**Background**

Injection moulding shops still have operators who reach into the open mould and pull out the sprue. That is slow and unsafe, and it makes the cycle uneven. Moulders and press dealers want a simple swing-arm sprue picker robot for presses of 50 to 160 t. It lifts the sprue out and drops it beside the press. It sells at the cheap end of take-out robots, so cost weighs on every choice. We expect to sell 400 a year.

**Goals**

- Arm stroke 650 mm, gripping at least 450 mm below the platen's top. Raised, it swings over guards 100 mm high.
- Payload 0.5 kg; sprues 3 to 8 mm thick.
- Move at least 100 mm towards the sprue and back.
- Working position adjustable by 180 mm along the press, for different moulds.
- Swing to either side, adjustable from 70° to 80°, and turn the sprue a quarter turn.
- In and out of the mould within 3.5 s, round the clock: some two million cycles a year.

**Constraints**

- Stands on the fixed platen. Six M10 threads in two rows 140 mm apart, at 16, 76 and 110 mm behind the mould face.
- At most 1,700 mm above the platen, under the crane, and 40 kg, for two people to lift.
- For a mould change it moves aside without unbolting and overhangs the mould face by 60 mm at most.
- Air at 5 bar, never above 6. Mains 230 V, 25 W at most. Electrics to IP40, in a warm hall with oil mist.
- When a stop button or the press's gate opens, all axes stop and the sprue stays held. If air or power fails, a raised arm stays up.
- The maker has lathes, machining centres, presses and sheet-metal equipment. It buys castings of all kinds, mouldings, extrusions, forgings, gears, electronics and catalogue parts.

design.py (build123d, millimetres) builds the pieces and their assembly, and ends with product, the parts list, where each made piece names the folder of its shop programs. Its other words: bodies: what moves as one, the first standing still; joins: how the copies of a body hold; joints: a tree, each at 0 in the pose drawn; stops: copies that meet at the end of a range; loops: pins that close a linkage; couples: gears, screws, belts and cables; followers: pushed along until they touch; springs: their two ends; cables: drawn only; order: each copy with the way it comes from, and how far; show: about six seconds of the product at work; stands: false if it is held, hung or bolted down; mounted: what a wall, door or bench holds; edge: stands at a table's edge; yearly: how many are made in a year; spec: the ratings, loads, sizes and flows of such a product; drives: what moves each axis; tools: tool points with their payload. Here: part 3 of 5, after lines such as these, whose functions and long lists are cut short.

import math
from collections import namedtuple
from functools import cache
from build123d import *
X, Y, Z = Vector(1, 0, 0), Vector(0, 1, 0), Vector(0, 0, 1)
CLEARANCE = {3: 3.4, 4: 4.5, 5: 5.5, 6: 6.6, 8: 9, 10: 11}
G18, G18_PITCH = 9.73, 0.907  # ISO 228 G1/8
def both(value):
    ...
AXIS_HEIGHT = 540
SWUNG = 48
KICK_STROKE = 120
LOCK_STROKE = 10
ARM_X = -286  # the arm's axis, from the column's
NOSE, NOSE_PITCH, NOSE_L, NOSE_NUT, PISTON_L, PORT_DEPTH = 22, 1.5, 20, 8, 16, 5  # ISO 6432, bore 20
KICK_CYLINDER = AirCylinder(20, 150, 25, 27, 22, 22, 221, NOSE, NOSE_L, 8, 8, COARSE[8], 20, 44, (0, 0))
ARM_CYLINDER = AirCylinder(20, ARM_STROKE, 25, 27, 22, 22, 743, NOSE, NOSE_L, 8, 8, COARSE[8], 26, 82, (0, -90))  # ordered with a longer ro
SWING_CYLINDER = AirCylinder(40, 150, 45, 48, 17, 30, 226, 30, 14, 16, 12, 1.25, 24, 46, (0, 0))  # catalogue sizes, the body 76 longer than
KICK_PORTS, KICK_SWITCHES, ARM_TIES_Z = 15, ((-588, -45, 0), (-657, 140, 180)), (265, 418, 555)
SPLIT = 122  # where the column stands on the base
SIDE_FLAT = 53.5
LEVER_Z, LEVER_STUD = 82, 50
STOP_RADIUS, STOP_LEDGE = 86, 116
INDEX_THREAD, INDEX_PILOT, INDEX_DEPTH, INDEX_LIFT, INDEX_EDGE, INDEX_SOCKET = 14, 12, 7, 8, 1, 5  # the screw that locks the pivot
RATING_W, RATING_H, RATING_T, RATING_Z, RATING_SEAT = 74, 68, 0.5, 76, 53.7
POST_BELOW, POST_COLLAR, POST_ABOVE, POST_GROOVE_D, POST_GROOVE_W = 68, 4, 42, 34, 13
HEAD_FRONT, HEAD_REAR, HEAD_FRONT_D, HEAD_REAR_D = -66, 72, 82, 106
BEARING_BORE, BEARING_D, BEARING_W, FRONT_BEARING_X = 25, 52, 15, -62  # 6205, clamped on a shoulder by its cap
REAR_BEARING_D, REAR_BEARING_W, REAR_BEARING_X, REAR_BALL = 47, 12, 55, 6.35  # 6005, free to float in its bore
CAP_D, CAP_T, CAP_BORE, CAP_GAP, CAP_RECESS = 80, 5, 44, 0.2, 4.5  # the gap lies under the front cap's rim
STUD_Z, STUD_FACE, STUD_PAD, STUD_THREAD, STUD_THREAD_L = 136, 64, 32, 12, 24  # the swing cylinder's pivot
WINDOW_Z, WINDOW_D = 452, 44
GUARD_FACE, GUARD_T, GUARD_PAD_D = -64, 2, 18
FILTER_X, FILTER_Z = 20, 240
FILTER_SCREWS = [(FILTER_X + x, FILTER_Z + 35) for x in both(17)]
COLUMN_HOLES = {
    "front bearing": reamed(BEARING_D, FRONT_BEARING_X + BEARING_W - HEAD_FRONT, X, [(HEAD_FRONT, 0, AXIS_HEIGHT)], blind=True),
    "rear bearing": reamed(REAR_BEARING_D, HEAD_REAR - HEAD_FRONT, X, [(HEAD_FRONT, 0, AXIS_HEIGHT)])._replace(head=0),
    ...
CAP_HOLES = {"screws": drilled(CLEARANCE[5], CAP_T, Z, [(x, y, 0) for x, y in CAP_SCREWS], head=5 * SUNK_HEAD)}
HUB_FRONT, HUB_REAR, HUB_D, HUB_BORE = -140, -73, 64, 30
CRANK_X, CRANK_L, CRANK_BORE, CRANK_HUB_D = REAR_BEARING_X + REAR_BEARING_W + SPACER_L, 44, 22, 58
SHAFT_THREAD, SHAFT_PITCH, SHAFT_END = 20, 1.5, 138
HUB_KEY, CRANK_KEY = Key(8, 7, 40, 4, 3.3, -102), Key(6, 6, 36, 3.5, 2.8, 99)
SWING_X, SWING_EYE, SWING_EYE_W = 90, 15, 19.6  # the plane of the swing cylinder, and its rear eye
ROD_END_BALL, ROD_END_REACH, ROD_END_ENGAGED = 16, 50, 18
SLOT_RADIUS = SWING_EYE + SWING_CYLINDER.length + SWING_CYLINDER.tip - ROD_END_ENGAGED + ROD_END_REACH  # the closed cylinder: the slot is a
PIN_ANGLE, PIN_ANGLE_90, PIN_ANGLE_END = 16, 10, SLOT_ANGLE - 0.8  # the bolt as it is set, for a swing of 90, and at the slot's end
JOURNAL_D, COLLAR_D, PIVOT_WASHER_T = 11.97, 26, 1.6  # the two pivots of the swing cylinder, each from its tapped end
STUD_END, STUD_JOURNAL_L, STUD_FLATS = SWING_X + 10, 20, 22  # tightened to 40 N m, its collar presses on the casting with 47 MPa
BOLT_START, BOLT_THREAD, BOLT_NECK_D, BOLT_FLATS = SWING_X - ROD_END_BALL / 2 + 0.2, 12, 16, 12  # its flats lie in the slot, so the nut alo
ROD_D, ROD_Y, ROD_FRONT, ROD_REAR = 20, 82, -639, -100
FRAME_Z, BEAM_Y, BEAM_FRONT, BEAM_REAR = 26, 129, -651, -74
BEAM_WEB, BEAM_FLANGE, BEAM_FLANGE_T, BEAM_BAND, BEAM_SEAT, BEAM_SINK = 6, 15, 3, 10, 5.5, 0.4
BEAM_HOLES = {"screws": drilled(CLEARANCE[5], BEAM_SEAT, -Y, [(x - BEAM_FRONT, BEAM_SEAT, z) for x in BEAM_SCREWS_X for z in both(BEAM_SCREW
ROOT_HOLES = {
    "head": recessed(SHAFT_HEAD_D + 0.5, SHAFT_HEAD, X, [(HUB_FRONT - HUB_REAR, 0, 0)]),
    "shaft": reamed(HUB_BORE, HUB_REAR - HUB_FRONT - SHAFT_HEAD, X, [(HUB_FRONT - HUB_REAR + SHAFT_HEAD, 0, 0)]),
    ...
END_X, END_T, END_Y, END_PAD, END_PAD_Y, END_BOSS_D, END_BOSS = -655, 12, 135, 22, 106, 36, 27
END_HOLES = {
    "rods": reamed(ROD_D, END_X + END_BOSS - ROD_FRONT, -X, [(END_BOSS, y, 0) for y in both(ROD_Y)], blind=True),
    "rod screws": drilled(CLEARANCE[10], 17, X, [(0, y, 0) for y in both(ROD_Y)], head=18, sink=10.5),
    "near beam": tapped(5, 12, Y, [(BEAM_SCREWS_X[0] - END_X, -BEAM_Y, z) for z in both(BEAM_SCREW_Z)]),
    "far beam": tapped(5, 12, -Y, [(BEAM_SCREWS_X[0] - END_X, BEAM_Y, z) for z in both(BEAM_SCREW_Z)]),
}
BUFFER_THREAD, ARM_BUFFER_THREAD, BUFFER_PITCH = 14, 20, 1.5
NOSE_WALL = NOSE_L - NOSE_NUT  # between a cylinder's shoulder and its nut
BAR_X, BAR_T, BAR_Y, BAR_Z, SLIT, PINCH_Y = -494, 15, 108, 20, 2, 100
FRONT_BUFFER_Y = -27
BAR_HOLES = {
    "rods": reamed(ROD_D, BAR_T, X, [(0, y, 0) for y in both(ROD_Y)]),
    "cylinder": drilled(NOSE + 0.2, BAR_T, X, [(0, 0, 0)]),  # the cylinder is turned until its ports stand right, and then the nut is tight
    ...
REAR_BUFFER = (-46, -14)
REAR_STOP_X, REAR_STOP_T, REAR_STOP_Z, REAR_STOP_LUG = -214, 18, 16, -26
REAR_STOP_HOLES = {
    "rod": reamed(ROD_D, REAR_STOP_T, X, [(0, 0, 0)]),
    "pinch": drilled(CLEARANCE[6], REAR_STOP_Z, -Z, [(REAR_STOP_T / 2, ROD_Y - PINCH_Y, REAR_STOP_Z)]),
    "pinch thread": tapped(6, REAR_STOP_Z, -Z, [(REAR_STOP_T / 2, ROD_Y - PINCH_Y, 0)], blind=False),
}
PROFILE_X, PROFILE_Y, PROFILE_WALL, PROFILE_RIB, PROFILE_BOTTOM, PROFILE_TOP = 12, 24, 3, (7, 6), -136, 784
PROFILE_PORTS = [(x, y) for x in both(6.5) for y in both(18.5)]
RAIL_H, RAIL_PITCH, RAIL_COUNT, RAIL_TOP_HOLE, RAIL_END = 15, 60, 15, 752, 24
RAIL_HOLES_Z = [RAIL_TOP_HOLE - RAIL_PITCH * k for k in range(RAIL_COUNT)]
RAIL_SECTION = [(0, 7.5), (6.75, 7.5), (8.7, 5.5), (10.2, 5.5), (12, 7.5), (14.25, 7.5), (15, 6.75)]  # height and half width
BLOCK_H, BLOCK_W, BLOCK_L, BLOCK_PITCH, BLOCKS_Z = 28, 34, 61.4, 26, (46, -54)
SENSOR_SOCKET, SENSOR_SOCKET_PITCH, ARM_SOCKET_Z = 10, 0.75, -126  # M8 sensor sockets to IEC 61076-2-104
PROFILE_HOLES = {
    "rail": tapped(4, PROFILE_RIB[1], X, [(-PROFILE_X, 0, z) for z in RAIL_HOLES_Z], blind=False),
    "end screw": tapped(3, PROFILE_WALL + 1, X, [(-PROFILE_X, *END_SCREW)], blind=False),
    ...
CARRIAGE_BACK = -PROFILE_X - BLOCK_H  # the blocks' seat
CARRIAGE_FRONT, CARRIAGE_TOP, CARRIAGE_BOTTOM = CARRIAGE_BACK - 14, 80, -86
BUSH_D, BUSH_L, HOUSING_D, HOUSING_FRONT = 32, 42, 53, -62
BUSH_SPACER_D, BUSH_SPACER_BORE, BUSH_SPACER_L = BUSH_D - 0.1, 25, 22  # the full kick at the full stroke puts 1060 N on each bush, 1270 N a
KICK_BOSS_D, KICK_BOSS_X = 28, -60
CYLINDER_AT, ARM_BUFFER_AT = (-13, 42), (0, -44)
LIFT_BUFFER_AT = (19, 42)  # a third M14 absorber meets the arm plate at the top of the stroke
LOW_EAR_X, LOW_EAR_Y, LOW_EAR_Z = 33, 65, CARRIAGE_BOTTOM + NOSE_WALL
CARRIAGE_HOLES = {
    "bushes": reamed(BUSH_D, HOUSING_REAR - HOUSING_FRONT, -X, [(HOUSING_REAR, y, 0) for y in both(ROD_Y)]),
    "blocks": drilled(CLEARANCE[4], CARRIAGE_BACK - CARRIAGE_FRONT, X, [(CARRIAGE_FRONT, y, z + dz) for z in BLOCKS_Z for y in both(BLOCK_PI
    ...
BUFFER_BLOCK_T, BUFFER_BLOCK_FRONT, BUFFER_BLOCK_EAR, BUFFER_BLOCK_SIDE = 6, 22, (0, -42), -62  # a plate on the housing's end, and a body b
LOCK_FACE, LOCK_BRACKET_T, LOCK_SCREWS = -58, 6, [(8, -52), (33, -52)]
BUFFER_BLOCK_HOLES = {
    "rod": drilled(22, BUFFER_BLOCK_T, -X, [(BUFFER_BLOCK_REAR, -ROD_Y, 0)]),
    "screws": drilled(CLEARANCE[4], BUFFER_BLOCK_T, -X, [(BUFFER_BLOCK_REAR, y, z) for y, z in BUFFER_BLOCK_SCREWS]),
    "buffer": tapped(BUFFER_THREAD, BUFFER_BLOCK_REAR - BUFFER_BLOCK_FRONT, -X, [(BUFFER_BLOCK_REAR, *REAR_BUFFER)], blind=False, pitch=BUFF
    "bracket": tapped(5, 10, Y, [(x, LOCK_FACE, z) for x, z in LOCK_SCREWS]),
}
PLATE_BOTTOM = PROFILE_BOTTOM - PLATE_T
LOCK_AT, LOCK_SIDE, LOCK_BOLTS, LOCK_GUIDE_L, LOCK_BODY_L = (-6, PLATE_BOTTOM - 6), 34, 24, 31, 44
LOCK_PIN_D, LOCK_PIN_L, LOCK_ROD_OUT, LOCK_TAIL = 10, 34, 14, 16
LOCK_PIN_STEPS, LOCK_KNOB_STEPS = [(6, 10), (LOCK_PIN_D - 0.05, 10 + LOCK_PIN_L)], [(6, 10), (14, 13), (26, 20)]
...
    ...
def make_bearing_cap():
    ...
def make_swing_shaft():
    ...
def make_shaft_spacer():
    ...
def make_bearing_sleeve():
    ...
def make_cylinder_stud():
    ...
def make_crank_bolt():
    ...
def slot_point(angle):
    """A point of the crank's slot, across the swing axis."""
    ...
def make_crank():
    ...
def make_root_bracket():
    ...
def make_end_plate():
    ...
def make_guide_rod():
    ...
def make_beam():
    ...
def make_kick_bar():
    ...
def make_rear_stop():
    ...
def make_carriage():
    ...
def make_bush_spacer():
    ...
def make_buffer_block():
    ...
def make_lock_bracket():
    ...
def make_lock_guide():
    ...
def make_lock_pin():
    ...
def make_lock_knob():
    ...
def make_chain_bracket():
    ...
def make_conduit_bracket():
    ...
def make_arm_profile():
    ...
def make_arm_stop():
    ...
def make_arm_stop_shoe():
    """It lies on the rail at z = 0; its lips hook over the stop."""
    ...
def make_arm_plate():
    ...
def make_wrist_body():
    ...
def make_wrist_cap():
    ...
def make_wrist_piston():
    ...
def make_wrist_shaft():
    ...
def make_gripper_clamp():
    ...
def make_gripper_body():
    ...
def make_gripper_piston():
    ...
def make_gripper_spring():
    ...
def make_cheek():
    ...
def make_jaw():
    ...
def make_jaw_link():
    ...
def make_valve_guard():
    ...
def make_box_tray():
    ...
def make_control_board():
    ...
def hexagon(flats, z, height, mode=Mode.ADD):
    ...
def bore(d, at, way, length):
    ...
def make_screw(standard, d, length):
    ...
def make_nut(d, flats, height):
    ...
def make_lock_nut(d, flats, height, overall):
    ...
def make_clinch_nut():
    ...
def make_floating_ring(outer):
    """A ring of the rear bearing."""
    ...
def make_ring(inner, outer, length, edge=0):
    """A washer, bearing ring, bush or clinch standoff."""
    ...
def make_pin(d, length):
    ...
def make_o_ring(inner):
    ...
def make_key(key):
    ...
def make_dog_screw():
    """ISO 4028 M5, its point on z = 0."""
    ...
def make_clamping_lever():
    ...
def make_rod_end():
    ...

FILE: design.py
@cache
def make_rod_end_ball():
    with BuildPart() as ball:
        Sphere(11.1)
        Box(30, ROD_END_BALL, 30, mode=Mode.INTERSECT)
        bore(12, (0, -ROD_END_BALL, 0), Y, 2 * ROD_END_BALL)
    return ball.part


def rail_section(play=0):
    return outline(mirrored([(-PROFILE_X - h - (play if h > 14 else 0), w + play) for h, w in RAIL_SECTION], 1))


@cache
def make_rail():
    with BuildPart() as rail:
        extrude(Plane.XY.offset(RAIL_HOLES_Z[-1] - RAIL_END) * rail_section(), RAIL_PITCH * (RAIL_COUNT - 1) + 2 * RAIL_END, dir=Z)
        make_holes({"screws": RAIL_SCREWS})
    return rail.part


@cache
def make_rail_block():
    with BuildPart() as rail_block:
        block((CARRIAGE_BACK, -PROFILE_X - 4.3), both(BLOCK_W / 2), both(BLOCK_L / 2))
        extrude(rail_section(0.03), BLOCK_L, both=True, mode=Mode.SUBTRACT)
        for y, z in BLOCK_SCREWS:
            bore(4, (CARRIAGE_BACK, y, z), X, 5)
    return rail_block.part


@cache
def make_chain_link(hole=True, pin=True):
    """From the pin of the link before, at the origin, to its own along z; it bends toward +y."""
    outer, r = CHAIN_W / 2, CHAIN_H / 2
    middle, inner = outer - CHAIN_CHEEK, outer - 2 * CHAIN_CHEEK
    with BuildPart() as link:
        block(both(outer), both(r), (r + 0.2, CHAIN_PITCH - r - 0.2))
        block(both(inner), both(r - 2), (0, CHAIN_PITCH), Mode.SUBTRACT)
        block(both(inner - 0.1), (-r, 2 - r), (0.25 if hole else r, CHAIN_PITCH - 0.25 if pin else r + 1))
        for side in both(1):
            if hole:
                with BuildSketch(across(side * middle)):
                    Circle(r)
                    Polygon((-r, 0), (r, 0), (r, CHAIN_PITCH - 7), (-r, CHAIN_PITCH - 2), align=None)
                    Circle(CHAIN_PIN / 2 + 0.05, mode=Mode.SUBTRACT)
                    with Locations((0, CHAIN_PITCH)):
                        Circle(r + 0.2, mode=Mode.SUBTRACT)
                extrude(amount=side * CHAIN_CHEEK)
            if pin:
                block((side * inner, side * (middle - 0.1)), both(r), (r + 1, CHAIN_PITCH))
                bar(CHAIN_H, (side * inner, 0, CHAIN_PITCH), X * side, CHAIN_CHEEK - 0.1)
                bar(CHAIN_PIN, (side * inner, 0, CHAIN_PITCH), X * side, 2 * CHAIN_CHEEK)
    return link.part


@cache
def make_chain_anchor():
    """The fixed end, its pin one pitch above the origin."""
    with BuildPart() as anchor:
        add(make_chain_link(hole=False))
        block(both(CHAIN_W / 2 - 2), (BRACKET_WEB - CHAIN_Y, BRACKET_WEB - CHAIN_Y + CHAIN_FOOT_T), (-10, CHAIN_H / 2 + 3))
        make_holes({"screws": ANCHOR_SCREWS})
    return anchor.part


@cache
def make_chain_foot():
    """The moving end, which stands on the arm's top."""
    with BuildPart() as foot:
        add(make_chain_link(pin=False))
        block(both(CHAIN_W / 2), both(CHAIN_H / 2), (CHAIN_H / 2 + 1, CHAIN_FOOT))
        extrude(oblong(both(CHAIN_W / 2), both(PROFILE_Y), 3, Plane.XY.offset(CHAIN_FOOT)), -CHAIN_FOOT_T)
        block(both(CHAIN_W / 2 - 2 * CHAIN_CHEEK), both(CHAIN_H / 2 - 2), (0, CHAIN_FOOT), Mode.SUBTRACT)
        block(both(CHAIN_W), both(CHAIN_H), (CHAIN_FOOT, CHAIN_PITCH), Mode.SUBTRACT)
        for x, y in PROFILE_PORTS:
            bore(CLEARANCE[5], (x, y, CHAIN_FOOT), -Z, CHAIN_FOOT_T)
    return foot.part


# ---------------------------------------------------------------- bought: air parts


def cylinder_ports(cylinder):
    """The front and the rear port: z out of it, x toward the rod."""
    return [Rot(0, 0, turn) * facing((cylinder.cap_d / 2, 0, z), X, Z) for turn, z in zip(cylinder.ports, (-cylinder.cap_l / 2, cylinder.cap_l / 2 - cylinder.length))]


def piston_middles(cylinder):
    """Where the piston's magnet stands, fully out and fully in."""
    return [-cylinder.head_l - PISTON_L / 2 - back for back in (0, cylinder.stroke)]


@cache
def make_air_cylinder(cylinder, eye=False):
    c = cylinder
    with BuildPart() as barrel:
        turned([(0, -c.length), *((r, z - c.length) for r, z in contour([(c.cap_d, c.cap_l), (c.barrel, c.length - c.cap_l), (c.cap_d, c.length), (c.nose, c.length + c.nose_l)], 0.8)), (0, c.nose_l)])
        if eye:
            extrude(oblong(both(14), (-c.length - SWING_EYE - 14, 14 - c.length), 13, Plane.XZ), SWING_EYE_W / 2, both=True)
            bore(12.05, (0, -SWING_EYE_W, -c.length - SWING_EYE), Y, 2 * SWING_EYE_W)
        bore(c.bore, (0, 0, -c.head_l), -Z, c.stroke + PISTON_L)
        bore(c.rod + 0.05, (0, 0, -c.head_l), Z, c.head_l + c.nose_l)
        with Locations(cylinder_ports(c)):
            Cylinder(G18 / 2, 2 * PORT_DEPTH, mode=Mode.SUBTRACT)
    return barrel.part


@cache
def make_piston_rod(cylinder):
    """Drawn fully in."""
    c = cylinder
    back = -c.head_l - c.stroke - PISTON_L
    with BuildPart() as rod:
        bar(c.bore - 0.1, (0, 0, back), Z, PISTON_L)
        bar(c.rod, (0, 0, back), Z, c.tip - c.thread_l - back)
        bar(c.thread, (0, 0, c.tip), -Z, c.thread_l)
    return rod.part


@cache
def make_lock_cylinder():
    with BuildPart() as body:
        extrude(oblong(both(LOCK_SIDE / 2), both(LOCK_SIDE / 2), 2), LOCK_BODY_L)
        Hole(LOCK_PIN_D / 2 + 0.03)
        bore(20, (0, 0, 14), Z, LOCK_STROKE + 6)
        bore(5, (0, LOCK_SIDE / 2, LOCK_PORT), -Y, PORT_DEPTH)
        make_holes({"screws": LOCK_CYLINDER_SCREWS})
    return body.part


@cache
def make_lock_rod():
    with BuildPart() as rod:
        bar(LOCK_PIN_D, (0, 0, -LOCK_ROD_OUT), Z, LOCK_ROD_OUT + LOCK_BODY_L + LOCK_TAIL)
        bar(19.9, (0, 0, 14), Z, 6)
        bore(6, (0, 0, -LOCK_ROD_OUT), Z, 12)
        bore(6, (0, 0, LOCK_BODY_L + LOCK_TAIL), -Z, 12)
    return rod.part


@cache
def make_absorber(d, length, stroke):
    """From the body's front end at the origin, back along -z."""
    with BuildPart() as body:
        bar(d, (0, 0, 0), -Z, length)
        bore(0.3 * d + 0.05, (0, 0, 0), -Z, stroke + 5)
    return body.part


@cache
def make_plunger(d, stroke, cap):
    """Drawn pushed home."""
    with BuildPart() as plunger:
        turned([(0, -stroke - 4), (0.15 * d, -stroke - 4), (0.15 * d, 0), (0.43 * d, 0), (0.43 * d, cap - 1.5), (0.43 * d - 1.5, cap), (0, cap)])
    return plunger.part


@cache
def make_fitting(fitting):
    """A push-in fitting, straight or an elbow, seated on z = 0."""
    f = fitting
    with BuildPart() as body:
        bar(f.thread, (0, 0, 0), -Z, f.thread_l)
        hexagon(f.flats, 0, 4)
        bar(f.body, (0, 0, 0), Z, f.height + (f.body / 2 if f.reach else 0))
        if f.reach:
            bar(f.body - 0.5, (0, 0, f.height), X, f.reach)
            bore(f.tube, (0, 0, f.height), X, f.reach)
        else:
            bore(f.tube, (0, 0, f.height), -Z, f.height - 3)
        bore(f.tube / 2, (0, 0, f.height), -Z, f.height + f.thread_l)
    return body.part


@cache
def make_flow_control():
    with BuildPart() as controller:
        add(make_fitting(CONTROLLER))
        turned([(0, 18), (5.5, 18), (5.5, 23), (2, 23), (2, 29), (4, 29), (4, 34), (0, 34)])
        bar(5, (0, 0, CONTROLLER.height), -X, CONTROLLER.body / 2 + 2)  # the button that vents the cylinder
    return controller.part


@cache
def make_small_flow_control():
    """Its needle is set with a screwdriver."""
    with BuildPart() as controller:
        add(make_fitting(SMALL_ELBOW))
        bar(5, (0, 0, 13), Z, 6)
        block(both(3), both(0.4), (18, 19), Mode.SUBTRACT)
    return controller.part


@cache
def make_branch_fitting():
    f = VALVE_FITTING
    with BuildPart() as branch:
        bar(f.thread, (0, 0, 0), -Z, f.thread_l)
        hexagon(f.flats, 0, 6)
        slot(21, f.body, Plane.XY.offset(6), f.height - 6, Mode.ADD)
        block((BRANCH_TUBES[0][0], BRANCH_TUBES[1][0]), both(1.5), (7, 10), Mode.SUBTRACT)
        bore(4, (0, 0, 9), -Z, 9 + f.thread_l)
        for x, d in BRANCH_TUBES:
            bore(d, (x, 0, f.height), -Z, f.height - 7)
    return branch.part


@cache
def make_port_insert(d, height):
    """A plug or silencer for a G1/8 port."""
    with BuildPart() as insert:
        bar(G18, (0, 0, 0), -Z, 6)
        hexagon(13, 0, 4)
        turned([(0, 4), (d / 2, 4), (d / 2 - 1, height), (0, height)])
    return insert.part


@cache
def make_relief_valve():
    """Seated on z = 0; it blows off at the top, behind the guard."""
    f = SUPPLY_FITTING
    with BuildPart() as valve:
        bar(f.thread, (0, 0, 0), -Z, f.thread_l)
        hexagon(f.flats, 0, 8)
        bar(f.flats - 1, (0, 0, 8), Z, 30)
    return valve.part


@cache
def make_pressure_switch():
    with BuildPart() as switch:
        bar(G18, (0, 0, 0), -Z, 6)
        hexagon(13, 0, 6)
        bar(18, (0, 0, 6), Z, PRESSURE_SWITCH_L - 6)
    return switch.part


@cache
def make_manifold():
    with BuildPart() as manifold:
        block((GUARD_FACE, VALVE_SEAT), [MANIFOLD_Y + y for y in both(MANIFOLD_L / 2)], [MANIFOLD_Z + z for z in both(MANIFOLD_W / 2)])
        make_holes({"screws": MANIFOLD_HOLES})
        for name, place in MANIFOLD_PORTS.items():
            with Locations(place):
                Cylinder((SUPPLY_FITTING.thread if name in ("supply", "relief") else G18) / 2, 18, mode=Mode.SUBTRACT)
    return manifold.part


@cache
def make_valve(length):
    """Seated on z = 0, its spool along x."""
    with BuildPart() as valve:
        Box(length, VALVE_W, VALVE_H, align=LOW)
        for x in both(VALVE_PORT):
            bore(G18, (x, 0, VALVE_H), -Z, 8)
    return valve.part


@cache
def make_valve_coil():
    """With its pilot, on the valve's end at x = 0."""
    with BuildPart() as coil:
        block((0, 12), both(VALVE_W / 2), (0, VALVE_H))
        block((12, 38), both(VALVE_W / 2), (1, COIL_PLUG[2]))
    return coil.part


@cache
def make_shut_off_valve():
    """Seated on z = 0; its sleeve slides outward to shut the supply off and vent the manifold, and takes a padlock there."""
    f = SUPPLY_FITTING
    with BuildPart() as valve:
        bar(f.thread, (0, 0, 0), -Z, f.thread_l)
        bar(SHUT_OFF_STEM, (0, 0, 0), Z, SHUT_OFF_L)
        hexagon(19, 0, SLEEVE_Z[0])
        hexagon(19, SHUT_OFF_L, -10)
        Hole(3)
        bore(f.thread, (0, 0, SHUT_OFF_L), -Z, f.thread_l + 1)
    return valve.part


@cache
def make_regulator():
    """The filter-regulator's head with its knob, gauge and bracket."""
    back = SIDE_FLAT - FILTER_Y
    with BuildPart() as head:
        extrude(oblong(both(20), both(20), 4), 18, both=True)
        bar(26, (0, 0, 18), Z, 42)
        bar(40, (0, 20, -6), Y, 20)
        block(both(23), (back, 18), (18, 20))
        block(both(23), (back, back + 2), (18, 44))
        for x, z in FILTER_SCREWS:
            bore(CLEARANCE[5], (x - FILTER_X, back, z - FILTER_Z), Y, 2)
        bore(34, (0, 0, -18), Z, 8)
        bore(6, (-20, 0, 0), X, 40)
        for side in both(1):
            bore(SUPPLY_FITTING.thread, (side * 20, 0, 0), -X * side, 9)
    return head.part


@cache
def make_filter_bowl():
    with BuildPart() as bowl:
        turned([(0, -95), (4, -95), (4, -82), (17, -80, 8), (17, -10), (15, -10), (15, -78, 6), (0, -78)])
    return bowl.part


@cache
def make_conduit_gland():
    """Seated on z = 0."""
    with BuildPart() as gland:
        turned([(GLAND_BORE / 2, -9), (CONDUIT_D / 2, -9), (CONDUIT_D / 2, 0), (17, 0), (17, GLAND_L), (GLAND_BORE / 2, GLAND_L)])
    return gland.part


@cache
def make_reed_switch(barrel):
    """It lies on a cylinder's barrel, hooked over its band."""
    with BuildPart() as switch:
        block((barrel / 2, barrel / 2 + REED_W), both(REED_W / 2), (0, REED_L))
        bore(barrel + 2 * BAND_T, (0, 0, 0), Z, BAND_W)
    return switch.part


@cache
def make_cable_tie(barrel, held):
    """Round a cylinder's barrel and a tube on its +x side."""
    with BuildPart() as tie:
        with BuildSketch():
            for grow, mode in ((TIE_T, Mode.ADD), (0, Mode.SUBTRACT)):
                large, small = barrel / 2 + grow, held / 2 + grow
                slant = math.degrees(math.acos((barrel - held) / (barrel + held)))
                with BuildLine():
                    back = CenterArc((0, 0), large, slant, 360 - 2 * slant)
                    front = CenterArc(((barrel + held) / 2, 0), small, -slant, 2 * slant)
                    Line(back @ 1, front @ 0)
                    Line(front @ 1, back @ 0)
                make_face(mode=mode)
        extrude(amount=TIE_W / 2, both=True)
        tie_head(barrel / 2 + held)
    return tie.part


def tie_head(x):
    with Locations((x + TIE_T / 2, 0, 0)):
        Box(*TIE_HEAD, align=(Align.MIN, Align.CENTER, Align.CENTER))


@cache
def make_bundle_tie(bundle):
    with BuildPart() as tie:
        Cylinder(bundle / 2 + TIE_T, TIE_W)
        Hole(bundle / 2)
        tie_head(bundle / 2)
    return tie.part


# ---------------------------------------------------------------- bought: electric parts, a panel's front at z = 0


@cache
def make_proximity_switch():
    with BuildPart() as switch:
        block([SENSOR_SCREWS[0][0] + x for x in both(9)], (LOCK_FACE, LOCK_FACE + 18), (PROFILE_BOTTOM + SENSOR_GAP, PROXIMITY_TOP))
        for x, z in SENSOR_SCREWS:
            bore(4, (x, LOCK_FACE, z), Y, SENSOR_THREAD)
    return switch.part


@cache
def make_power_supply():
    with BuildPart() as supply:
        Box(78, 51, 28, align=LOW)
        block((25, 39), both(26), (TERMINAL_H, 28), Mode.SUBTRACT)
        for x in both(27.5):
            bore(3, (x, 0, 0), Z, 4)
    return supply.part


@cache
def make_rocker_switch():
    with BuildPart() as switch:
        Box(25, 32, 2.2, align=LOW)
        block(both(11), both(15), (-17, 0))
        block(both(11.5), both(5), (-5, -BOX_T))  # snaps
        for x, y in ROCKER_TABS:
            block((x - 3.15, x + 3.15), (y - 0.4, y + 0.4), (-26, -17))
    return switch.part


@cache
def make_rocker():
    with BuildPart() as rocker:
        extrude(outline([(-13, 2.2), (13, 2.2), (13, 7), (0, 4), (-13, 3)], Plane.YZ), 9.5, both=True)
    return rocker.part


@cache
def make_panel_part(d, front, back, rear=0):
    """A round lamp, button or socket with its threaded barrel; front is its (radius, z) outline before the panel."""
    with BuildPart() as part:
        turned([(0, -back), ((rear or d) / 2, -back), *([(rear / 2, -9), (d / 2, -9)] if rear else []), (d / 2, 0), *front, (0, front[-1][1])])
    return part.part


@cache
def make_sensor_socket():
    with BuildPart() as socket:
        turned([(0, -SOCKET_TAIL), (2, -SOCKET_TAIL), (2, -12), (SENSOR_SOCKET / 2, -12), (SENSOR_SOCKET / 2, 0), (6.5, 0), (6.5, SOCKET_FACE), (0, SOCKET_FACE)])
        bore(8, (0, 0, SOCKET_FACE), -Z, PLUG_THREAD_L + 0.5)
    return socket.part


@cache
def make_sensor_plug():
    with BuildPart() as plug:
        stepped([(8, PLUG_THREAD_L), (10, 12), (12.5, PLUG_L - 8), (9, PLUG_L)])
    return plug.part


@cache
def make_sounder():
    with BuildPart() as sounder:
        extrude(oblong(both(29), both(29), 4, Plane.XY.offset(-BOX_T)), -SOUNDER_FLANGE)
        bar(46, (0, 0, -BOX_T), -Z, SOUNDER_DEPTH - BOX_T)
        for x, y in SOUNDER_CORNERS:
            bore(3, (x, y, -BOX_T), -Z, SOUNDER_FLANGE)
    return sounder.part


@cache
def make_mains_inlet():
    wide, high = INLET_CUT
    with BuildPart() as inlet:
        extrude(oblong(both(15.5), both(18), 2), 3)
        block(both(wide / 2 - 0.1), both(high / 2 - 0.1), (-24, 0))
        block(both(wide / 2 + 0.4), both(4), (-6, -TRAY_T))  # snaps
        block(both(12), (-3, 13), (-14, 3), Mode.SUBTRACT)
        for x, y in INLET_TABS:
            block((x - 0.4, x + 0.4), (y - 3.15, y + 3.15), (-32, -24))
    return inlet.part


@cache
def make_grommet():
    with BuildPart() as grommet:
        turned([(9.5, 2), (15.5, 2), (15.5, 0), (12.5, 0), (12.5, -TRAY_T), (15.5, -TRAY_T), (15.5, -4), (9.5, -4)])
    return grommet.part


@cache
def make_cover_post():
    with BuildPart() as post:
        hexagon(5.5, 0, TRAY_Y - BOX_INNER)
        bore(3, (0, 0, 0), Z, 8)
        bore(3, (0, 0, TRAY_Y - BOX_INNER), -Z, 8)
    return post.part


@cache
def make_ring_terminal():
    with BuildPart() as terminal:
        slot(16, 8, Plane((4, 0, 0)), LUG_T, Mode.ADD)
        bar(4.3, (7, 0, 2.15), X, 10)
        Hole(2.15)
    return terminal.part


# ---------------------------------------------------------------- places

WORLD = Location()
FRAME = Pos(0, 0, AXIS_HEIGHT) * Rot(-SWUNG, 0, 0)
CAR = FRAME * Pos(ARM_X, 0, 0)
UP, SIDE = Z.rotate(Axis.X, -SWUNG), Y.rotate(Axis.X, -SWUNG)  # the frame's z and y


def spot(place, *point):
    return (place * Pos(*point)).position


def heading(place, way=Z):
    return spot(place, way) - place.position


def on_axis(x, y=0, z=0, way=X):
    return FRAME * facing((x, y, z), way, Y)


def seats(holes, *places, lift=0):
    """Where the screws of these holes bear, in each copy of a piece; lift is what lies under their heads."""
    return [place * facing(Vector(point) + holes.way * (holes.sink - lift), -holes.way) for place in places for point in holes.points]


def on(body, place, *points):
    return [(body, spot(place, *point)) for point in points]


def tangents(run):
    steps = [(after - at).normalized() for (_, at), (_, after) in zip(run, run[1:])]
    return [(way + before).normalized() for way, before in zip([*steps, Vector()], [Vector(), *steps])]


def tie_on(run, k, head):
    """Round a bundle at one of its points; head is the side on which the tie's head lies."""
    way = tangents(run)[k]
    return facing(run[k][1], way, head - way * head.dot(way))


def on_cover(x, z):
    return facing((x, BOX_FACE, z), -Y, X)


def on_tray(x, z, y=TRAY_Y):
    return facing((x, y, z), -Y, X)


def chain_links():
    places = [Pos(0, CHAIN_Y, CHAIN_START) * Rot(-CHAIN_HEADINGS[0], 0, 0)]
    for angle in CHAIN_HEADINGS[1:]:
        places.append(Pos(spot(places[-1], 0, 0, CHAIN_PITCH)) * Rot(-angle, 0, 0))
    return [CAR * place for place in places]


INDEX = Pos(-STOP_RADIUS, 0, STOP_LEDGE - INDEX_DEPTH)
ROOT, END, CRANK, BAR = (FRAME * Pos(x, 0, 0) for x in (HUB_REAR, END_X, CRANK_X, BAR_X))
REAR_STOP = FRAME * Pos(REAR_STOP_X, -ROD_Y, 0)
PIN = on_axis(SWING_X, *slot_point(PIN_ANGLE))
STUD_AT = Vector(SWING_X, 0, STUD_Z)
SWING_WAY, SWING_OUT = (PIN.position - STUD_AT).normalized(), (PIN.position - STUD_AT).length - SLOT_RADIUS
SWING = facing(STUD_AT + SWING_WAY * (SWING_EYE + SWING_CYLINDER.length), SWING_WAY, SWING_WAY.cross(X))
ROD_END = Pos(SWING_WAY * (SWING_OUT + SLOT_RADIUS - SWING_EYE - SWING_CYLINDER.length)) * SWING
KICK = FRAME * facing((BAR_X, 0, 0), X, -Z.rotate(Axis.X, KICK_PORTS))
MAIN = CAR * facing((*CYLINDER_AT, LOW_EAR_Z), -Z, Y)
FRONT_BUFFER = on_axis(ARM_X + CARRIAGE_FRONT - KICK_STROKE - BUFFER_CAP, FRONT_BUFFER_Y)
BACK_BUFFER = on_axis(REAR_STOP_X - BUFFER_CAP, *REAR_BUFFER)
ARM_BUFFER = CAR * Pos(*ARM_BUFFER_AT, ARM_BUFFER_TOP)
LIFT_BUFFER = CAR * facing((*LIFT_BUFFER_AT, PROFILE_BOTTOM + BUFFER_CAP), -Z, X)
LOCK_BRACKET = CAR * Pos(0, LOCK_FACE, 0)
LOCK_GUIDE = CAR * facing((LOCK_AT[0], LOCK_FACE - LOCK_BRACKET_T, LOCK_AT[1]), -Y, X)
LOCK = LOCK_GUIDE * Pos(0, 0, LOCK_GUIDE_L)
ARM_STOP = CAR * Pos(0, 0, ARM_STOP_Z)
ANCHOR = CAR * Pos(0, CHAIN_Y, CHAIN_START - CHAIN_PITCH)
RACK = CAR * facing((RACK_X, -WRIST_Y, RACK_Z), Y, X)
LOW_BEARING, TOP_BEARING = (CAR * Pos(0, 0, z) for z in (LOW_BEARING_Z, PLATE_BOTTOM - TOP_BEARING_W))
GRIP_SIDES = [CAR, CAR * Rot(0, 0, 180)]
GRIP_PORT = CAR * facing((0, -GRIP_Y, GRIP_PORT_Z), -Y)
GRIP_SWITCH = CAR * Pos(SWITCH_SLOT_W / 2 - GRIP_X, SWITCH_SLOT_Y, SWITCH_SLOT_Z[0] + 13)
LOCK_ELBOW = LOCK * facing((0, LOCK_SIDE / 2, LOCK_PORT), Y, (-1, 0, -1))
VALVES = dict(zip(SPRUNG_VALVES + AXIS_VALVES, (facing((VALVE_SEAT, y, MANIFOLD_Z), X, Z) for y in VALVES_Y)))
OUTLETS = {(name, port): valve * Pos(x, 0, VALVE_H) * Rot(0, 0, 90) for name, valve in VALVES.items() for port, x in zip("BA", both(VALVE_PORT))}
FILTER = Pos(FILTER_X, FILTER_Y, FILTER_Z)
SHUT_OFF, FILTER_OUTLET = (FILTER * facing((side * 20, 0, 0), X * side) for side in (1, -1))
PENDANT_SOCKET, PRESS_SOCKET = (facing((x, SOCKETS_Y, BOX_Z[0]), -Z, Y) for x in (PENDANT_X, PRESS_X))
SUPPLY = facing((SUPPLY_AT[0], TRAY_Y, SUPPLY_AT[1]), -Y, Z)
BOARD = on_tray(0, BOARD_Z, TRAY_Y - BOARD_GAP)
INLET = facing((INLET_X, SOCKETS_Y, BOX_Z[0]), -Z, X)
ROCKER, LAMP, BUTTON, SOUNDER = (on_cover(*at) for at in (ROCKER_AT, LAMP_AT, BUTTON_AT, SOUNDER_AT))
EARTH_SEATS = [on_tray(*EARTH_AT), on_tray(*EARTH_AT, TRAY_Y - LUG_T - 0.5 - 3.2), facing((BOX_X - BOX_T, *COVER_EARTH), -X, Z)]  # the incoming earth lies under a nut of its own
KICK_LOOP = on("carriage", CAR, (-66, 47, -44), (-86, 71, -67)) + on("kick bar", FRAME, (-440, 77, -71), (-482, 58, -53), (-505, 46, -41))  # the kick brings its ends together
RISER = on("carriage", CAR, (-63, -28, -57), (-63, -45, -30), (-63, -47, 8), (-58, -75, 47), (-22, -108, 88), (0, -137, SHELF_Z), (1, CHAIN_Y, 200))  # up to the chain

PLACES = {
    "Bearing cap": [facing((HEAD_FRONT - CAP_GAP - CAP_T, 0, AXIS_HEIGHT), X, Y), facing((HEAD_REAR + CAP_T, 0, AXIS_HEIGHT), -X, Y)],
    "Shaft spacer": [on_axis(HUB_REAR), on_axis(CRANK_X, way=-X)],
    "Pivot washer": [facing((STUD_END, 0, STUD_Z), X), PIN * facing((0, 0, -ROD_END_BALL / 2), -Z)],
    "Guide rod": [on_axis(ROD_FRONT, y) for y in both(ROD_Y)],
    "Beam": [FRAME * Rot(turn, 0, 0) * Pos(BEAM_FRONT, BEAM_Y, 0) for turn in (180, 0)],
    "Ball bush": [on_axis(ARM_X + HOUSING_FRONT + x, y) for x in (0, BUSH_L + BUSH_SPACER_L) for y in both(ROD_Y)],
    "Bush spacer": [on_axis(ARM_X + HOUSING_FRONT + BUSH_L, y) for y in both(ROD_Y)],

    "Keeper washer": seats(CARRIAGE_HOLES["front keepers"], CAR) + seats(CARRIAGE_HOLES["rear keepers"], CAR),
    "Kick absorber": [FRONT_BUFFER, BACK_BUFFER, LIFT_BUFFER],
    "Kick absorber plunger": [FRONT_BUFFER * Pos(0, 0, BUFFER_STROKE), BACK_BUFFER, LIFT_BUFFER],
    "Kick absorber nut": [on_axis(BAR_X, FRONT_BUFFER_Y, way=-X) * Rot(0, 0, 90), on_axis(ARM_X + BUFFER_BLOCK_FRONT, *REAR_BUFFER, way=-X) * Rot(0, 0, 10),
                          CAR * facing((*LIFT_BUFFER_AT, CARRIAGE_BOTTOM), -Z, Y)],
    "Kick absorber knob": [place * Pos(0, 0, -BUFFER_BODY - KNOB_L) for place in (FRONT_BUFFER, BACK_BUFFER, LIFT_BUFFER)],
    "Nose nut": [place * Pos(0, 0, NOSE_WALL) * Rot(0, 0, turn) for place, turn in ((MAIN, 90), (KICK, -KICK_PORTS))],
    "Flow control": [place * port * Rot(0, 0, turn) for place, cylinder, turns in (
        (SWING, SWING_CYLINDER, (180, 0)), (KICK, KICK_CYLINDER, (-90, -40)), (MAIN, ARM_CYLINDER, (90, 0))) for port, turn in zip(cylinder_ports(cylinder), turns)],
    "Swing switch": [SWING * Pos(0, 0, z - REED_L / 2) * Rot(0, 0, -90) for z in piston_middles(SWING_CYLINDER)],
    "Kick switch": [KICK * Pos(0, 0, x - BAR_X) * Rot(0, 0, turn) * Rot(flip, 0, 0) for x, turn, flip in KICK_SWITCHES],
    "Tube tie": [MAIN * Pos(0, 0, LOW_EAR_Z - z) * Rot(0, 0, ARM_CYLINDER.ports[1]) for z in ARM_TIES_Z],
    "Loop tie": [tie_on(KICK_LOOP, 1, X), tie_on(KICK_LOOP, 3, -Z)],
    "Bundle tie": [tie_on(RISER, k, head) for k, head in ((1, -SIDE), (2, SIDE), (4, -SIDE))],
    "Sensor socket": [*seats(CONDUIT_HOLES["sockets"], CAR), *seats(PROFILE_HOLES["socket"], CAR)],
    "Wrist dowel": [CAR * Pos(x, y, PROFILE_BOTTOM - DOWEL_L) for x, y in WRIST_DOWELS],
    "Rail block": [CAR * Pos(0, 0, z) for z in BLOCKS_Z],
    "Chain link": chain_links(),
    "Chain anchor nut": seats(CHAIN_BRACKET_HOLES["chain"], CAR),
    "Conduit gland": [Pos(*GUARD_CONDUIT, GUARD_Z[1]), CAR * Pos(CONDUIT_AT) * Pos(0, 0, CONDUIT_T)],
    "Wrist cap": [CAR * facing((RACK_X, side * WRIST_Y, RACK_Z), Y * side, X) for side in both(1)],
    "Rack ring": [RACK * Pos(0, 0, z + width / 2) for d, z, width in RACK_GROOVES],
    "Jaw": [side * Pos(0, *JAW_PIVOT) * Rot(JAW_OPEN, 0, 0) for side in GRIP_SIDES],
    "Jaw link": [side * facing((JAW_TAIL_W / 2 + 0.1, 0, STEM_PIN_Z), X, (0, TAIL_AT.X, TAIL_AT.Y - STEM_PIN_Z)) for side in GRIP_SIDES],
    "Link pin": [side * facing((-JAW_W / 2, y, z), X) for side, y, z in ((CAR, 0, STEM_PIN_Z), *((side, TAIL_AT.X, TAIL_AT.Y) for side in GRIP_SIDES))],
    "Pivot pin": [side * facing((-PIVOT_PIN_L / 2, *JAW_PIVOT), X) for side in GRIP_SIDES],
    "Cheek": [CAR * across(x).location for x in (-CHEEK_X - CHEEK_T, CHEEK_X)],
    "Valve": [VALVES[name] for name in SPRUNG_VALVES],
    "Axis valve": [VALVES[name] for name in AXIS_VALVES],
    "Valve coil": [*(VALVES[name] * Pos(VALVE_L / 2, 0, 0) for name in SPRUNG_VALVES),
                   *(VALVES[name] * Rot(0, 0, turn) * Pos(AXIS_VALVE_L / 2, 0, 0) for name in AXIS_VALVES for turn in (0, 180))],
    "Valve fitting": [OUTLETS[name, port] for name in ("arm", "kick") for port in "AB"],
    "Branch fitting": [OUTLETS["swing", port] for port in "AB"],
    "Pilot fitting": [OUTLETS["grip", "B"], OUTLETS["lock", "A"]],  # port B is fed while the coil is off, so the jaws hold without power
    "Port plug": [OUTLETS["grip", "A"], OUTLETS["lock", "B"]],
    "Supply fitting": [MANIFOLD_PORTS["supply"], FILTER_OUTLET, SHUT_OFF * Pos(0, 0, SHUT_OFF_L)],
    "Manifold nut": [facing((VALVE_SEAT, y, z), X, Z) for y, z in MANIFOLD_SCREWS],
    "Silencer": [MANIFOLD_PORTS[name] for name in ("exhaust A", "exhaust B")],
    "Board standoff": [on_tray(x, BOARD_Z + z, -SIDE_FLAT) for x, z in BOARD_SCREWS],
    "Cover nut": seats(TRAY_HOLES["cover"], WORLD),
    "Earth stud": [seat * Pos(0, 0, -sheet) for seat, sheet in zip(EARTH_SEATS[::2], (TRAY_T, BOX_T))],
    "Earth terminal": [EARTH_SEATS[k] * Pos(0, 0, level * LUG_T) * Rot(0, 0, turn) for k, level, turn in ((0, 0, -70), (1, 0, 90), (1, 1, 215), (2, 0, 180))],
    "Toothed washer": [seat * Pos(0, 0, lugs * LUG_T) for seat, lugs in zip(EARTH_SEATS, (1, 2, 1))],
}
PLACES |= {
    "Swing band": PLACES["Swing switch"],
    "Kick band": PLACES["Kick switch"],
    "Earth nut": [place * Pos(0, 0, 0.5) for place in PLACES["Toothed washer"]],
    "Gland nut": [place * Pos(0, 0, -CONDUIT_T - 6) * Rot(0, 0, 90) for place in PLACES["Conduit gland"]],
    "Cap ring": [place * Pos(0, 0, -RING_SEAT / 2) for place in PLACES["Wrist cap"]],
    "Wrist flow control": [place * Pos(0, 0, WRIST_CAP_T) for place in PLACES["Wrist cap"]],
    "Sensor socket nut": [place * Pos(0, 0, -CONDUIT_T - 2.5) for place in PLACES["Sensor socket"][:-1]],
    "Sensor plug": [place * Pos(0, 0, SOCKET_FACE - PLUG_THREAD_L) for place in PLACES["Sensor socket"]],
}

Screws = namedtuple("Screws", "standard d length places")
SCREWS = {
    "Head plug": Screws("ISO4026", 8, 10, seats(COLUMN_HOLES["shipping lock"], WORLD, lift=-0.5)),
    "Bearing cap screw": Screws("ISO10642", 5, 14, seats(CAP_HOLES["screws"], *PLACES["Bearing cap"])),
    "Guard screw": Screws("ISO7380", 5, 12, seats(COLUMN_HOLES["guard"], WORLD, lift=GUARD_T)),
    "Manifold screw": Screws("ISO7380", 4, 30, seats(GUARD_HOLES["manifold"], WORLD)),
    "Filter screw": Screws("ISO7380", 5, 10, seats(COLUMN_HOLES["filter"], WORLD, lift=2)),
    "Tray screw": Screws("ISO4762", 5, 10, seats(TRAY_HOLES["column"], WORLD)),
    "Supply screw": Screws("ISO10642", 3, 5, seats(TRAY_HOLES["supply"], WORLD)),
    "Post screw": Screws("ISO10642", 3, 8, seats(TRAY_HOLES["post"], WORLD)),
    "Board screw": Screws("ISO7380", 3, 6, [BOARD * Pos(x, y, BOARD_T) for x, y in BOARD_SCREWS]),
    "Sounder screw": Screws("ISO7380", 3, 8, [on_cover(*at) for at in SOUNDER_SCREWS]),
    "Cover front screw": Screws("ISO7380", 3, 6, [on_cover(*BOX_POST_AT)]),
    "Cover side screw": Screws("ISO7380", 4, 6, seats(COVER_HOLES["side"], WORLD)),
    "Rear rod screw": Screws("ISO4762", 10, 30, seats(ROOT_HOLES["rod screws"], ROOT)),
    "Front rod screw": Screws("ISO4762", 10, 25, seats(END_HOLES["rod screws"], END)),
    "Beam screw": Screws("ISO10642", 5, 16, seats(BEAM_HOLES["screws"], *PLACES["Beam"], lift=-BEAM_SINK)),
    "Pivot screw": Screws("ISO4762", 6, 10, [place * Pos(0, 0, PIVOT_WASHER_T) for place in PLACES["Pivot washer"]]),
    "Bar screw": Screws("ISO4762", 6, 35, seats(BAR_HOLES["pinch"], BAR)),
    "Rear stop screw": Screws("ISO4762", 6, 30, seats(REAR_STOP_HOLES["pinch"], REAR_STOP)),
    "Keeper screw": Screws("ISO7380", 4, 8, [place * Pos(0, 0, 1) for place in PLACES["Keeper washer"]]),
    "Block screw": Screws("ISO4762", 4, 12, seats(CARRIAGE_HOLES["blocks"], CAR)),
    "Buffer block screw": Screws("ISO4762", 4, 14, seats(BUFFER_BLOCK_HOLES["screws"], CAR)),
    "Lock bracket screw": Screws("ISO4762", 5, 14, seats(LOCK_BRACKET_HOLES["block"], LOCK_BRACKET)),
    "Lock guide screw": Screws("ISO10642", 4, 16, seats(LOCK_BRACKET_HOLES["guide"], LOCK_BRACKET)),
    "Lock cylinder screw": Screws("ISO4762", 4, 50, seats(LOCK_CYLINDER_SCREWS, LOCK)),
    "Sensor screw": Screws("ISO4762", 4, 14, seats(LOCK_BRACKET_HOLES["sensor"], LOCK_BRACKET)),
    "Conduit bracket screw": Screws("ISO7380", 5, 8, seats(CONDUIT_HOLES["screws"], CAR)),
    "Chain bracket screw": Screws("ISO4762", 5, 10, seats(CHAIN_BRACKET_HOLES["leg"], CAR)),
    "Chain anchor screw": Screws("ISO10642", 4, 12, seats(ANCHOR_SCREWS, ANCHOR)),
    "Chain foot screw": Screws("ISO4762", 5, 16, seats(PROFILE_HOLES["top"], CAR, lift=CHAIN_FOOT_T)),
    "Rail screw": Screws("ISO4762", 4, 16, seats(RAIL_SCREWS, CAR)),
    "End screw": Screws("ISO4762", 3, 4, seats(PROFILE_HOLES["end screw"], CAR)),
    "Arm stop screw": Screws("ISO4762", 5, 10, seats(ARM_STOP_HOLES["screws"], ARM_STOP, lift=2)),
    "Plate screw": Screws("ISO10642", 5, 20, seats(PLATE_HOLES["profile"], CAR)),
    "Wrist screw": Screws("ISO4762", 4, 55, seats(WRIST_HOLES["plate"], CAR)),
    "Wrist cap screw": Screws("ISO4762", 4, 14, seats(WRIST_CAP_HOLES["screws"], *PLACES["Wrist cap"])),
    "Gripper screw": Screws("ISO4762", 3, 30, seats(CLAMP_HOLES["screws"], CAR)),
    "Cheek screw": Screws("ISO7380", 3, 8, [place for side in ("front cheek", "rear cheek") for place in seats(GRIP_HOLES[side], CAR, lift=CHEEK_T)]),
}
PLACES |= {name: screws.places for name, screws in SCREWS.items()}


def screw(name):
    return make_screw(*SCREWS[name][:3])


if __name__ == "__main__":
    assembly = Compound(children=[
        WORLD * make_base(),  # Base-1
        facing((0, -RATING_SEAT, RATING_Z), -Y, X) * make_rating_plate(),  # Rating plate-1
        facing((POST_GROOVE_D / 2 + LEVER_STUD, 0, LEVER_Z), X, Y) * make_clamping_lever(),  # Clamping lever-1
        WORLD * make_column(),  # Column-1
        Pos(0, 0, SPLIT - POST_BELOW) * make_pivot_post(),  # Pivot post-1
        INDEX * make_index_screw(),  # Index screw-1
        *[place * make_bearing_cap() for place in PLACES["Bearing cap"]],  # Bearing cap
        on_axis(FRONT_BEARING_X) * make_ring(33.7, BEARING_D, BEARING_W, 0.3),  # Swing bearing outer-1
        on_axis(FRONT_BEARING_X) * make_ring(BEARING_BORE, 33.6, BEARING_W),  # Swing bearing inner-1
        on_axis(REAR_BEARING_X) * make_floating_ring(outer=True),  # Rear bearing outer-1
        on_axis(REAR_BEARING_X) * make_floating_ring(outer=False),  # Rear bearing inner-1
        on_axis(HUB_FRONT) * make_swing_shaft(),  # Swing shaft-1
        FRAME * Pos(HUB_KEY.x, 0, HUB_BORE / 2 - HUB_KEY.shaft_depth) * make_key(HUB_KEY),  # Hub key-1
        FRAME * Pos(CRANK_KEY.x, 0, CRANK_BORE / 2 - CRANK_KEY.shaft_depth) * make_key(CRANK_KEY),  # Crank key-1
        *[place * make_shaft_spacer() for place in PLACES["Shaft spacer"]],  # Shaft spacer
        on_axis(FRONT_BEARING_X + BEARING_W) * make_bearing_sleeve(),  # Bearing sleeve-1
        CRANK * make_crank(),  # Crank-1
        on_axis(CRANK_X + CRANK_L) * make_ring(21, 37, 3),  # Shaft washer-1
        on_axis(CRANK_X + CRANK_L + 3) * make_nut(SHAFT_THREAD, 30, 10),  # Shaft nut-1
        PIN * Pos(0, 0, BOLT_START - SWING_X) * Rot(0, 0, PIN_ANGLE) * make_crank_bolt(),  # Crank bolt-1
        PIN * Pos(0, 0, CRANK_X + CRANK_L - SWING_X) * make_ring(13, 24, 2.5),  # Crank washer-1
        PIN * Pos(0, 0, CRANK_X + CRANK_L - SWING_X + 2.5) * make_lock_nut(12, 18, 10.8, 14.4),  # Crank nut-1
        SWING * make_air_cylinder(SWING_CYLINDER, eye=True),  # Swing cylinder-1
        SWING * Pos(0, 0, SWING_OUT) * make_piston_rod(SWING_CYLINDER),  # Swing rod-1
        ROD_END * Pos(0, 0, -ROD_END_REACH - 6) * make_nut(12, 18, 6),  # Swing rod nut-1
        ROD_END * make_rod_end(),  # Rod end-1
        ROD_END * make_rod_end_ball(),  # Rod end ball-1
        facing((STUD_END, 0, STUD_Z), -X, Z) * make_cylinder_stud(),  # Cylinder stud-1
        *[place * make_ring(6.4, 18, PIVOT_WASHER_T) for place in PLACES["Pivot washer"]],  # Pivot washer
        *[place * make_reed_switch(SWING_CYLINDER.barrel) for place in PLACES["Swing switch"]],  # Swing switch
        *[place * make_ring(SWING_CYLINDER.barrel, SWING_CYLINDER.barrel + 2 * BAND_T, BAND_W) for place in PLACES["Swing band"]],  # Swing band
        *[place * make_flow_control() for place in PLACES["Flow control"]],  # Flow control
        ROOT * make_root_bracket(),  # Root bracket-1
        END * make_end_plate(),  # End plate-1
        *[place * make_guide_rod() for place in PLACES["Guide rod"]],  # Guide rod
        *[place * make_beam() for place in PLACES["Beam"]],  # Beam
        BAR * make_kick_bar(),  # Kick bar-1
        REAR_STOP * make_rear_stop(),  # Rear stop-1
        KICK * make_air_cylinder(KICK_CYLINDER),  # Kick cylinder-1
        KICK * Pos(0, 0, KICK_STROKE) * make_piston_rod(KICK_CYLINDER),  # Kick rod-1
        on_axis(ARM_X + KICK_BOSS_X, way=-X) * make_nut(8, 13, 4),  # Kick rod nut-1
        *[place * make_reed_switch(KICK_CYLINDER.barrel) for place in PLACES["Kick switch"]],  # Kick switch
        *[place * make_ring(KICK_CYLINDER.barrel, KICK_CYLINDER.barrel + 2 * BAND_T, BAND_W) for place in PLACES["Kick band"]],  # Kick band
        *[place * make_cable_tie(ARM_CYLINDER.barrel, CONTROLLER.tube) for place in PLACES["Tube tie"]],  # Tube tie
        *[place * make_bundle_tie(LOOP_BUNDLE) for place in PLACES["Loop tie"]],  # Loop tie
        *[place * make_bundle_tie(CHAIN_BUNDLE) for place in PLACES["Bundle tie"]],  # Bundle tie
        *[place * make_absorber(BUFFER_THREAD, BUFFER_BODY, BUFFER_STROKE) for place in PLACES["Kick absorber"]],  # Kick absorber
        *[place * make_plunger(BUFFER_THREAD, BUFFER_STROKE, BUFFER_CAP) for place in PLACES["Kick absorber plunger"]],  # Kick absorber plunger
        *[place * make_pin(11, KNOB_L) for place in PLACES["Kick absorber knob"]],  # Kick absorber knob
        *[place * make_nut(BUFFER_THREAD, 21, 7) for place in PLACES["Kick absorber nut"]],  # Kick absorber nut
        CAR * make_carriage(),  # Carriage-1
        *[place * make_ring(ROD_D + 0.02, BUSH_D, BUSH_L, 0.5) for place in PLACES["Ball bush"]],  # Ball bush
        *[place * make_bush_spacer() for place in PLACES["Bush spacer"]],  # Bush spacer
        *[place * make_ring(4.3, 12, 1) for place in PLACES["Keeper washer"]],  # Keeper washer
        CAR * make_buffer_block(),  # Buffer block-1
        ARM_BUFFER * make_absorber(ARM_BUFFER_THREAD, ARM_BUFFER_BODY, ARM_BUFFER_STROKE),  # Arm absorber-1
        ARM_BUFFER * Pos(0, 0, ARM_BUFFER_STROKE) * make_plunger(ARM_BUFFER_THREAD, ARM_BUFFER_STROKE, ARM_BUFFER_CAP),  # Arm absorber plunger-1
        CAR * Pos(*ARM_BUFFER_AT, CARRIAGE_TOP) * make_nut(ARM_BUFFER_THREAD, 30, 10),  # Arm absorber nut-1
        MAIN * make_air_cylinder(ARM_CYLINDER),  # Main cylinder-1
        MAIN * make_piston_rod(ARM_CYLINDER),  # Main rod-1
        *[place * make_nut(NOSE, 27, NOSE_NUT) for place in PLACES["Nose nut"]],  # Nose nut
        CAR * Pos(*CYLINDER_AT, PROFILE_BOTTOM) * make_nut(8, 13, 4),  # Upper rod nut-1
        CAR * Pos(*CYLINDER_AT, PLATE_BOTTOM - 6.8) * make_nut(8, 13, 6.8),  # Lower rod nut-1
        LOCK_BRACKET * make_lock_bracket(),  # Lock bracket-1
        LOCK_GUIDE * make_lock_guide(),  # Lock guide-1
        LOCK * make_lock_cylinder(),  # Lock cylinder-1
        LOCK * make_lock_rod(),  # Lock rod-1
        LOCK * Pos(0, 0, LOCK_PIN_STEPS[0][1] - LOCK_ROD_OUT) * Rot(180, 0, 0) * make_lock_pin(),  # Lock pin-1
        LOCK * Pos(0, 0, LOCK_BODY_L + LOCK_TAIL - LOCK_KNOB_STEPS[0][1]) * make_lock_knob(),  # Lock knob-1
        LOCK_ELBOW * make_fitting(SMALL_ELBOW),  # Lock elbow-1
        CAR * make_proximity_switch(),  # Arm-up switch-1
        CAR * make_conduit_bracket(),  # Conduit bracket-1
        *[place * make_conduit_gland() for place in PLACES["Conduit gland"]],  # Conduit gland
        *[place * make_nut(CONDUIT_D, 34, 6) for place in PLACES["Gland nut"]],  # Gland nut
        *[place * make_sensor_socket() for place in PLACES["Sensor socket"]],  # Sensor socket
        *[place * make_nut(SENSOR_SOCKET, 12, 2.5) for place in PLACES["Sensor socket nut"]],  # Sensor socket nut
        *[place * make_sensor_plug() for place in PLACES["Sensor plug"]],  # Sensor plug
        CAR * make_chain_bracket(),  # Chain bracket-1
        ANCHOR * make_chain_anchor(),  # Chain anchor-1
        *[place * make_lock_nut(4, 7, 3.2, 5) for place in PLACES["Chain anchor nut"]],  # Chain anchor nut
        *[place * make_chain_link() for place in PLACES["Chain link"]],  # Chain link
        CAR * Pos(0, 0, PROFILE_TOP + CHAIN_FOOT) * Rot(180, 0, 0) * make_chain_foot(),  # Chain foot-1
        CAR * make_arm_profile(),  # Arm profile-1
        CAR * make_rail(),  # Rail-1
        *[place * make_rail_block() for place in PLACES["Rail block"]],  # Rail block
        ARM_STOP * make_arm_stop(),  # Arm stop-1

        ARM_STOP * facing((-PROFILE_X - RAIL_H, 0, ARM_STOP_H / 2), -X, Z) * make_arm_stop_shoe(),  # Arm stop shoe-1
        CAR * make_arm_plate(),  # Arm plate-1
        *[place * make_pin(DOWEL_D, DOWEL_L) for place in PLACES["Wrist dowel"]],  # Wrist dowel
        CAR * make_wrist_body(),  # Wrist body-1
        *[place * make_wrist_cap() for place in PLACES["Wrist cap"]],  # Wrist cap
        *[place * make_o_ring(RACK_D) for place in PLACES["Cap ring"]],  # Cap ring
        *[place * make_small_flow_control() for place in PLACES["Wrist flow control"]],  # Wrist flow control
        RACK * make_wrist_piston(),  # Wrist piston-1
        *[place * make_o_ring(RACK_D - 2 * RING_CORD) for place in PLACES["Rack ring"]],  # Rack ring
        CAR * Pos(0, 0, WRIST_SHAFT_END) * make_wrist_shaft(),  # Wrist shaft-1
        LOW_BEARING * make_ring(13, SMALL_D, SMALL_W, 0.3),  # Low bearing outer-1
        LOW_BEARING * make_ring(SMALL_BORE, 12.9, SMALL_W),  # Low bearing inner-1
        TOP_BEARING * make_ring(13.9, TOP_BEARING_D, TOP_BEARING_W, 0.3),  # Top bearing outer-1
        TOP_BEARING * make_ring(SMALL_BORE, 13.8, TOP_BEARING_W),  # Top bearing inner-1
        CAR * make_gripper_clamp(),  # Gripper clamp-1
        CAR * facing((0, DOG_DEPTH - SMALL_BORE / 2, WRIST_SHAFT_END + DOG_Z), -Y) * make_dog_screw(),  # Gripper set screw-1
        CAR * make_gripper_body(),  # Gripper body-1
        CAR * Pos(0, 0, GRIP_TOP - RING_SEAT / 2) * make_o_ring(GRIP_MOUTH),  # Gripper ring-1
        CAR * Pos(0, 0, STEM_END) * make_gripper_piston(),  # Gripper piston-1
        CAR * Pos(0, 0, sum(PISTON_Z) / 2) * make_o_ring(GRIP_BORE - 2 * RING_CORD),  # Piston ring-1
        CAR * Pos(0, 0, GRIP_TOP - PISTON_HOLES["magnet"].depth) * make_pin(6, 6),  # Piston magnet-1
        CAR * Pos(0, 0, GRIP_FLOOR) * make_gripper_spring(),  # Gripper spring-1
        GRIP_PORT * make_fitting(SMALL_FITTING),  # Gripper fitting-1
        GRIP_SWITCH * make_pin(SWITCH_SLOT_W, GRIP_SWITCH_L),  # Grip switch-1
        *[place * make_cheek() for place in PLACES["Cheek"]],  # Cheek
        *[place * make_jaw() for place in PLACES["Jaw"]],  # Jaw
        *[place * make_jaw_link() for place in PLACES["Jaw link"]],  # Jaw link
        *[place * make_pin(LINK_PIN, JAW_W) for place in PLACES["Link pin"]],  # Link pin
        *[place * make_pin(PIVOT_PIN, PIVOT_PIN_L) for place in PLACES["Pivot pin"]],  # Pivot pin
        WORLD * make_valve_guard(),  # Valve guard-1
        WORLD * make_manifold(),  # Manifold-1
        *[place * make_lock_nut(4, 7, 3.2, 5) for place in PLACES["Manifold nut"]],  # Manifold nut
        *[place * make_valve(VALVE_L) for place in PLACES["Valve"]],  # Valve
        *[place * make_valve(AXIS_VALVE_L) for place in PLACES["Axis valve"]],  # Axis valve
        *[place * make_valve_coil() for place in PLACES["Valve coil"]],  # Valve coil
        *[place * make_fitting(VALVE_FITTING) for place in PLACES["Valve fitting"]],  # Valve fitting
        *[place * make_branch_fitting() for place in PLACES["Branch fitting"]],  # Branch fitting
        *[place * make_fitting(PILOT_FITTING) for place in PLACES["Pilot fitting"]],  # Pilot fitting
        *[place * make_fitting(SUPPLY_FITTING) for place in PLACES["Supply fitting"]],  # Supply fitting
        *[place * make_port_insert(12, 22) for place in PLACES["Silencer"]],  # Silencer
        *[place * make_port_insert(12, 5) for place in PLACES["Port plug"]],  # Port plug
        MANIFOLD_PORTS["switch"] * make_pressure_switch(),  # Pressure switch-1
        MANIFOLD_PORTS["relief"] * make_relief_valve(),  # Relief valve-1
        MANIFOLD_PORTS["feed"] * make_port_insert(12, 8),  # Feed valve-1
        FILTER * make_regulator(),  # Regulator-1
        FILTER * make_filter_bowl(),  # Filter bowl-1
        SHUT_OFF * make_shut_off_valve(),  # Shut-off valve-1
        SHUT_OFF * Pos(0, 0, SLEEVE_Z[0]) * make_ring(SHUT_OFF_STEM + 0.1, 26, SLEEVE_Z[1] - SLEEVE_Z[0], 1),  # Shut-off sleeve-1
        WORLD * make_box_tray(),  # Box tray-1
        *[place * make_ring(3, 4.2, TRAY_T + BOARD_GAP) for place in PLACES["Board standoff"]],  # Board standoff
        *[place * make_clinch_nut() for place in PLACES["Cover nut"]],  # Cover nut
        BOARD * make_control_board(),  # Control board-1
        SUPPLY * make_power_supply(),  # Power supply-1
        *[place * make_pin(4, 15) for place in PLACES["Earth stud"]],  # Earth stud
        *[place * make_ring_terminal() for place in PLACES["Earth terminal"]],  # Earth terminal
        *[place * make_ring(4.3, 8, 0.5) for place in PLACES["Toothed washer"]],  # Toothed washer
        *[place * make_nut(4, 7, 3.2) for place in PLACES["Earth nut"]],  # Earth nut
        on_tray(0, WINDOW_Z) * make_grommet(),  # Grommet-1
        on_tray(*BOX_POST_AT) * make_cover_post(),  # Cover post-1
        INLET * make_mains_inlet(),  # Mains inlet-1
        PENDANT_SOCKET * make_panel_part(PENDANT_THREAD, ((9.5, 0), (9.5, 2.5), (8, 2.5), (8, 7.5)), 12),  # Socket-1
        PENDANT_SOCKET * Pos(0, 0, -TRAY_T - 2) * make_nut(PENDANT_THREAD, 18, 2),  # Socket nut-1
        PRESS_SOCKET * make_panel_part(PRESS_THREAD, ((11, 0), (11, 2.5), (10, 2.5), (10, 8.5)), 12),  # Press socket-1
        PRESS_SOCKET * Pos(0, 0, -TRAY_T - 2.5) * make_nut(PRESS_THREAD, 22, 2.5),  # Press socket nut-1
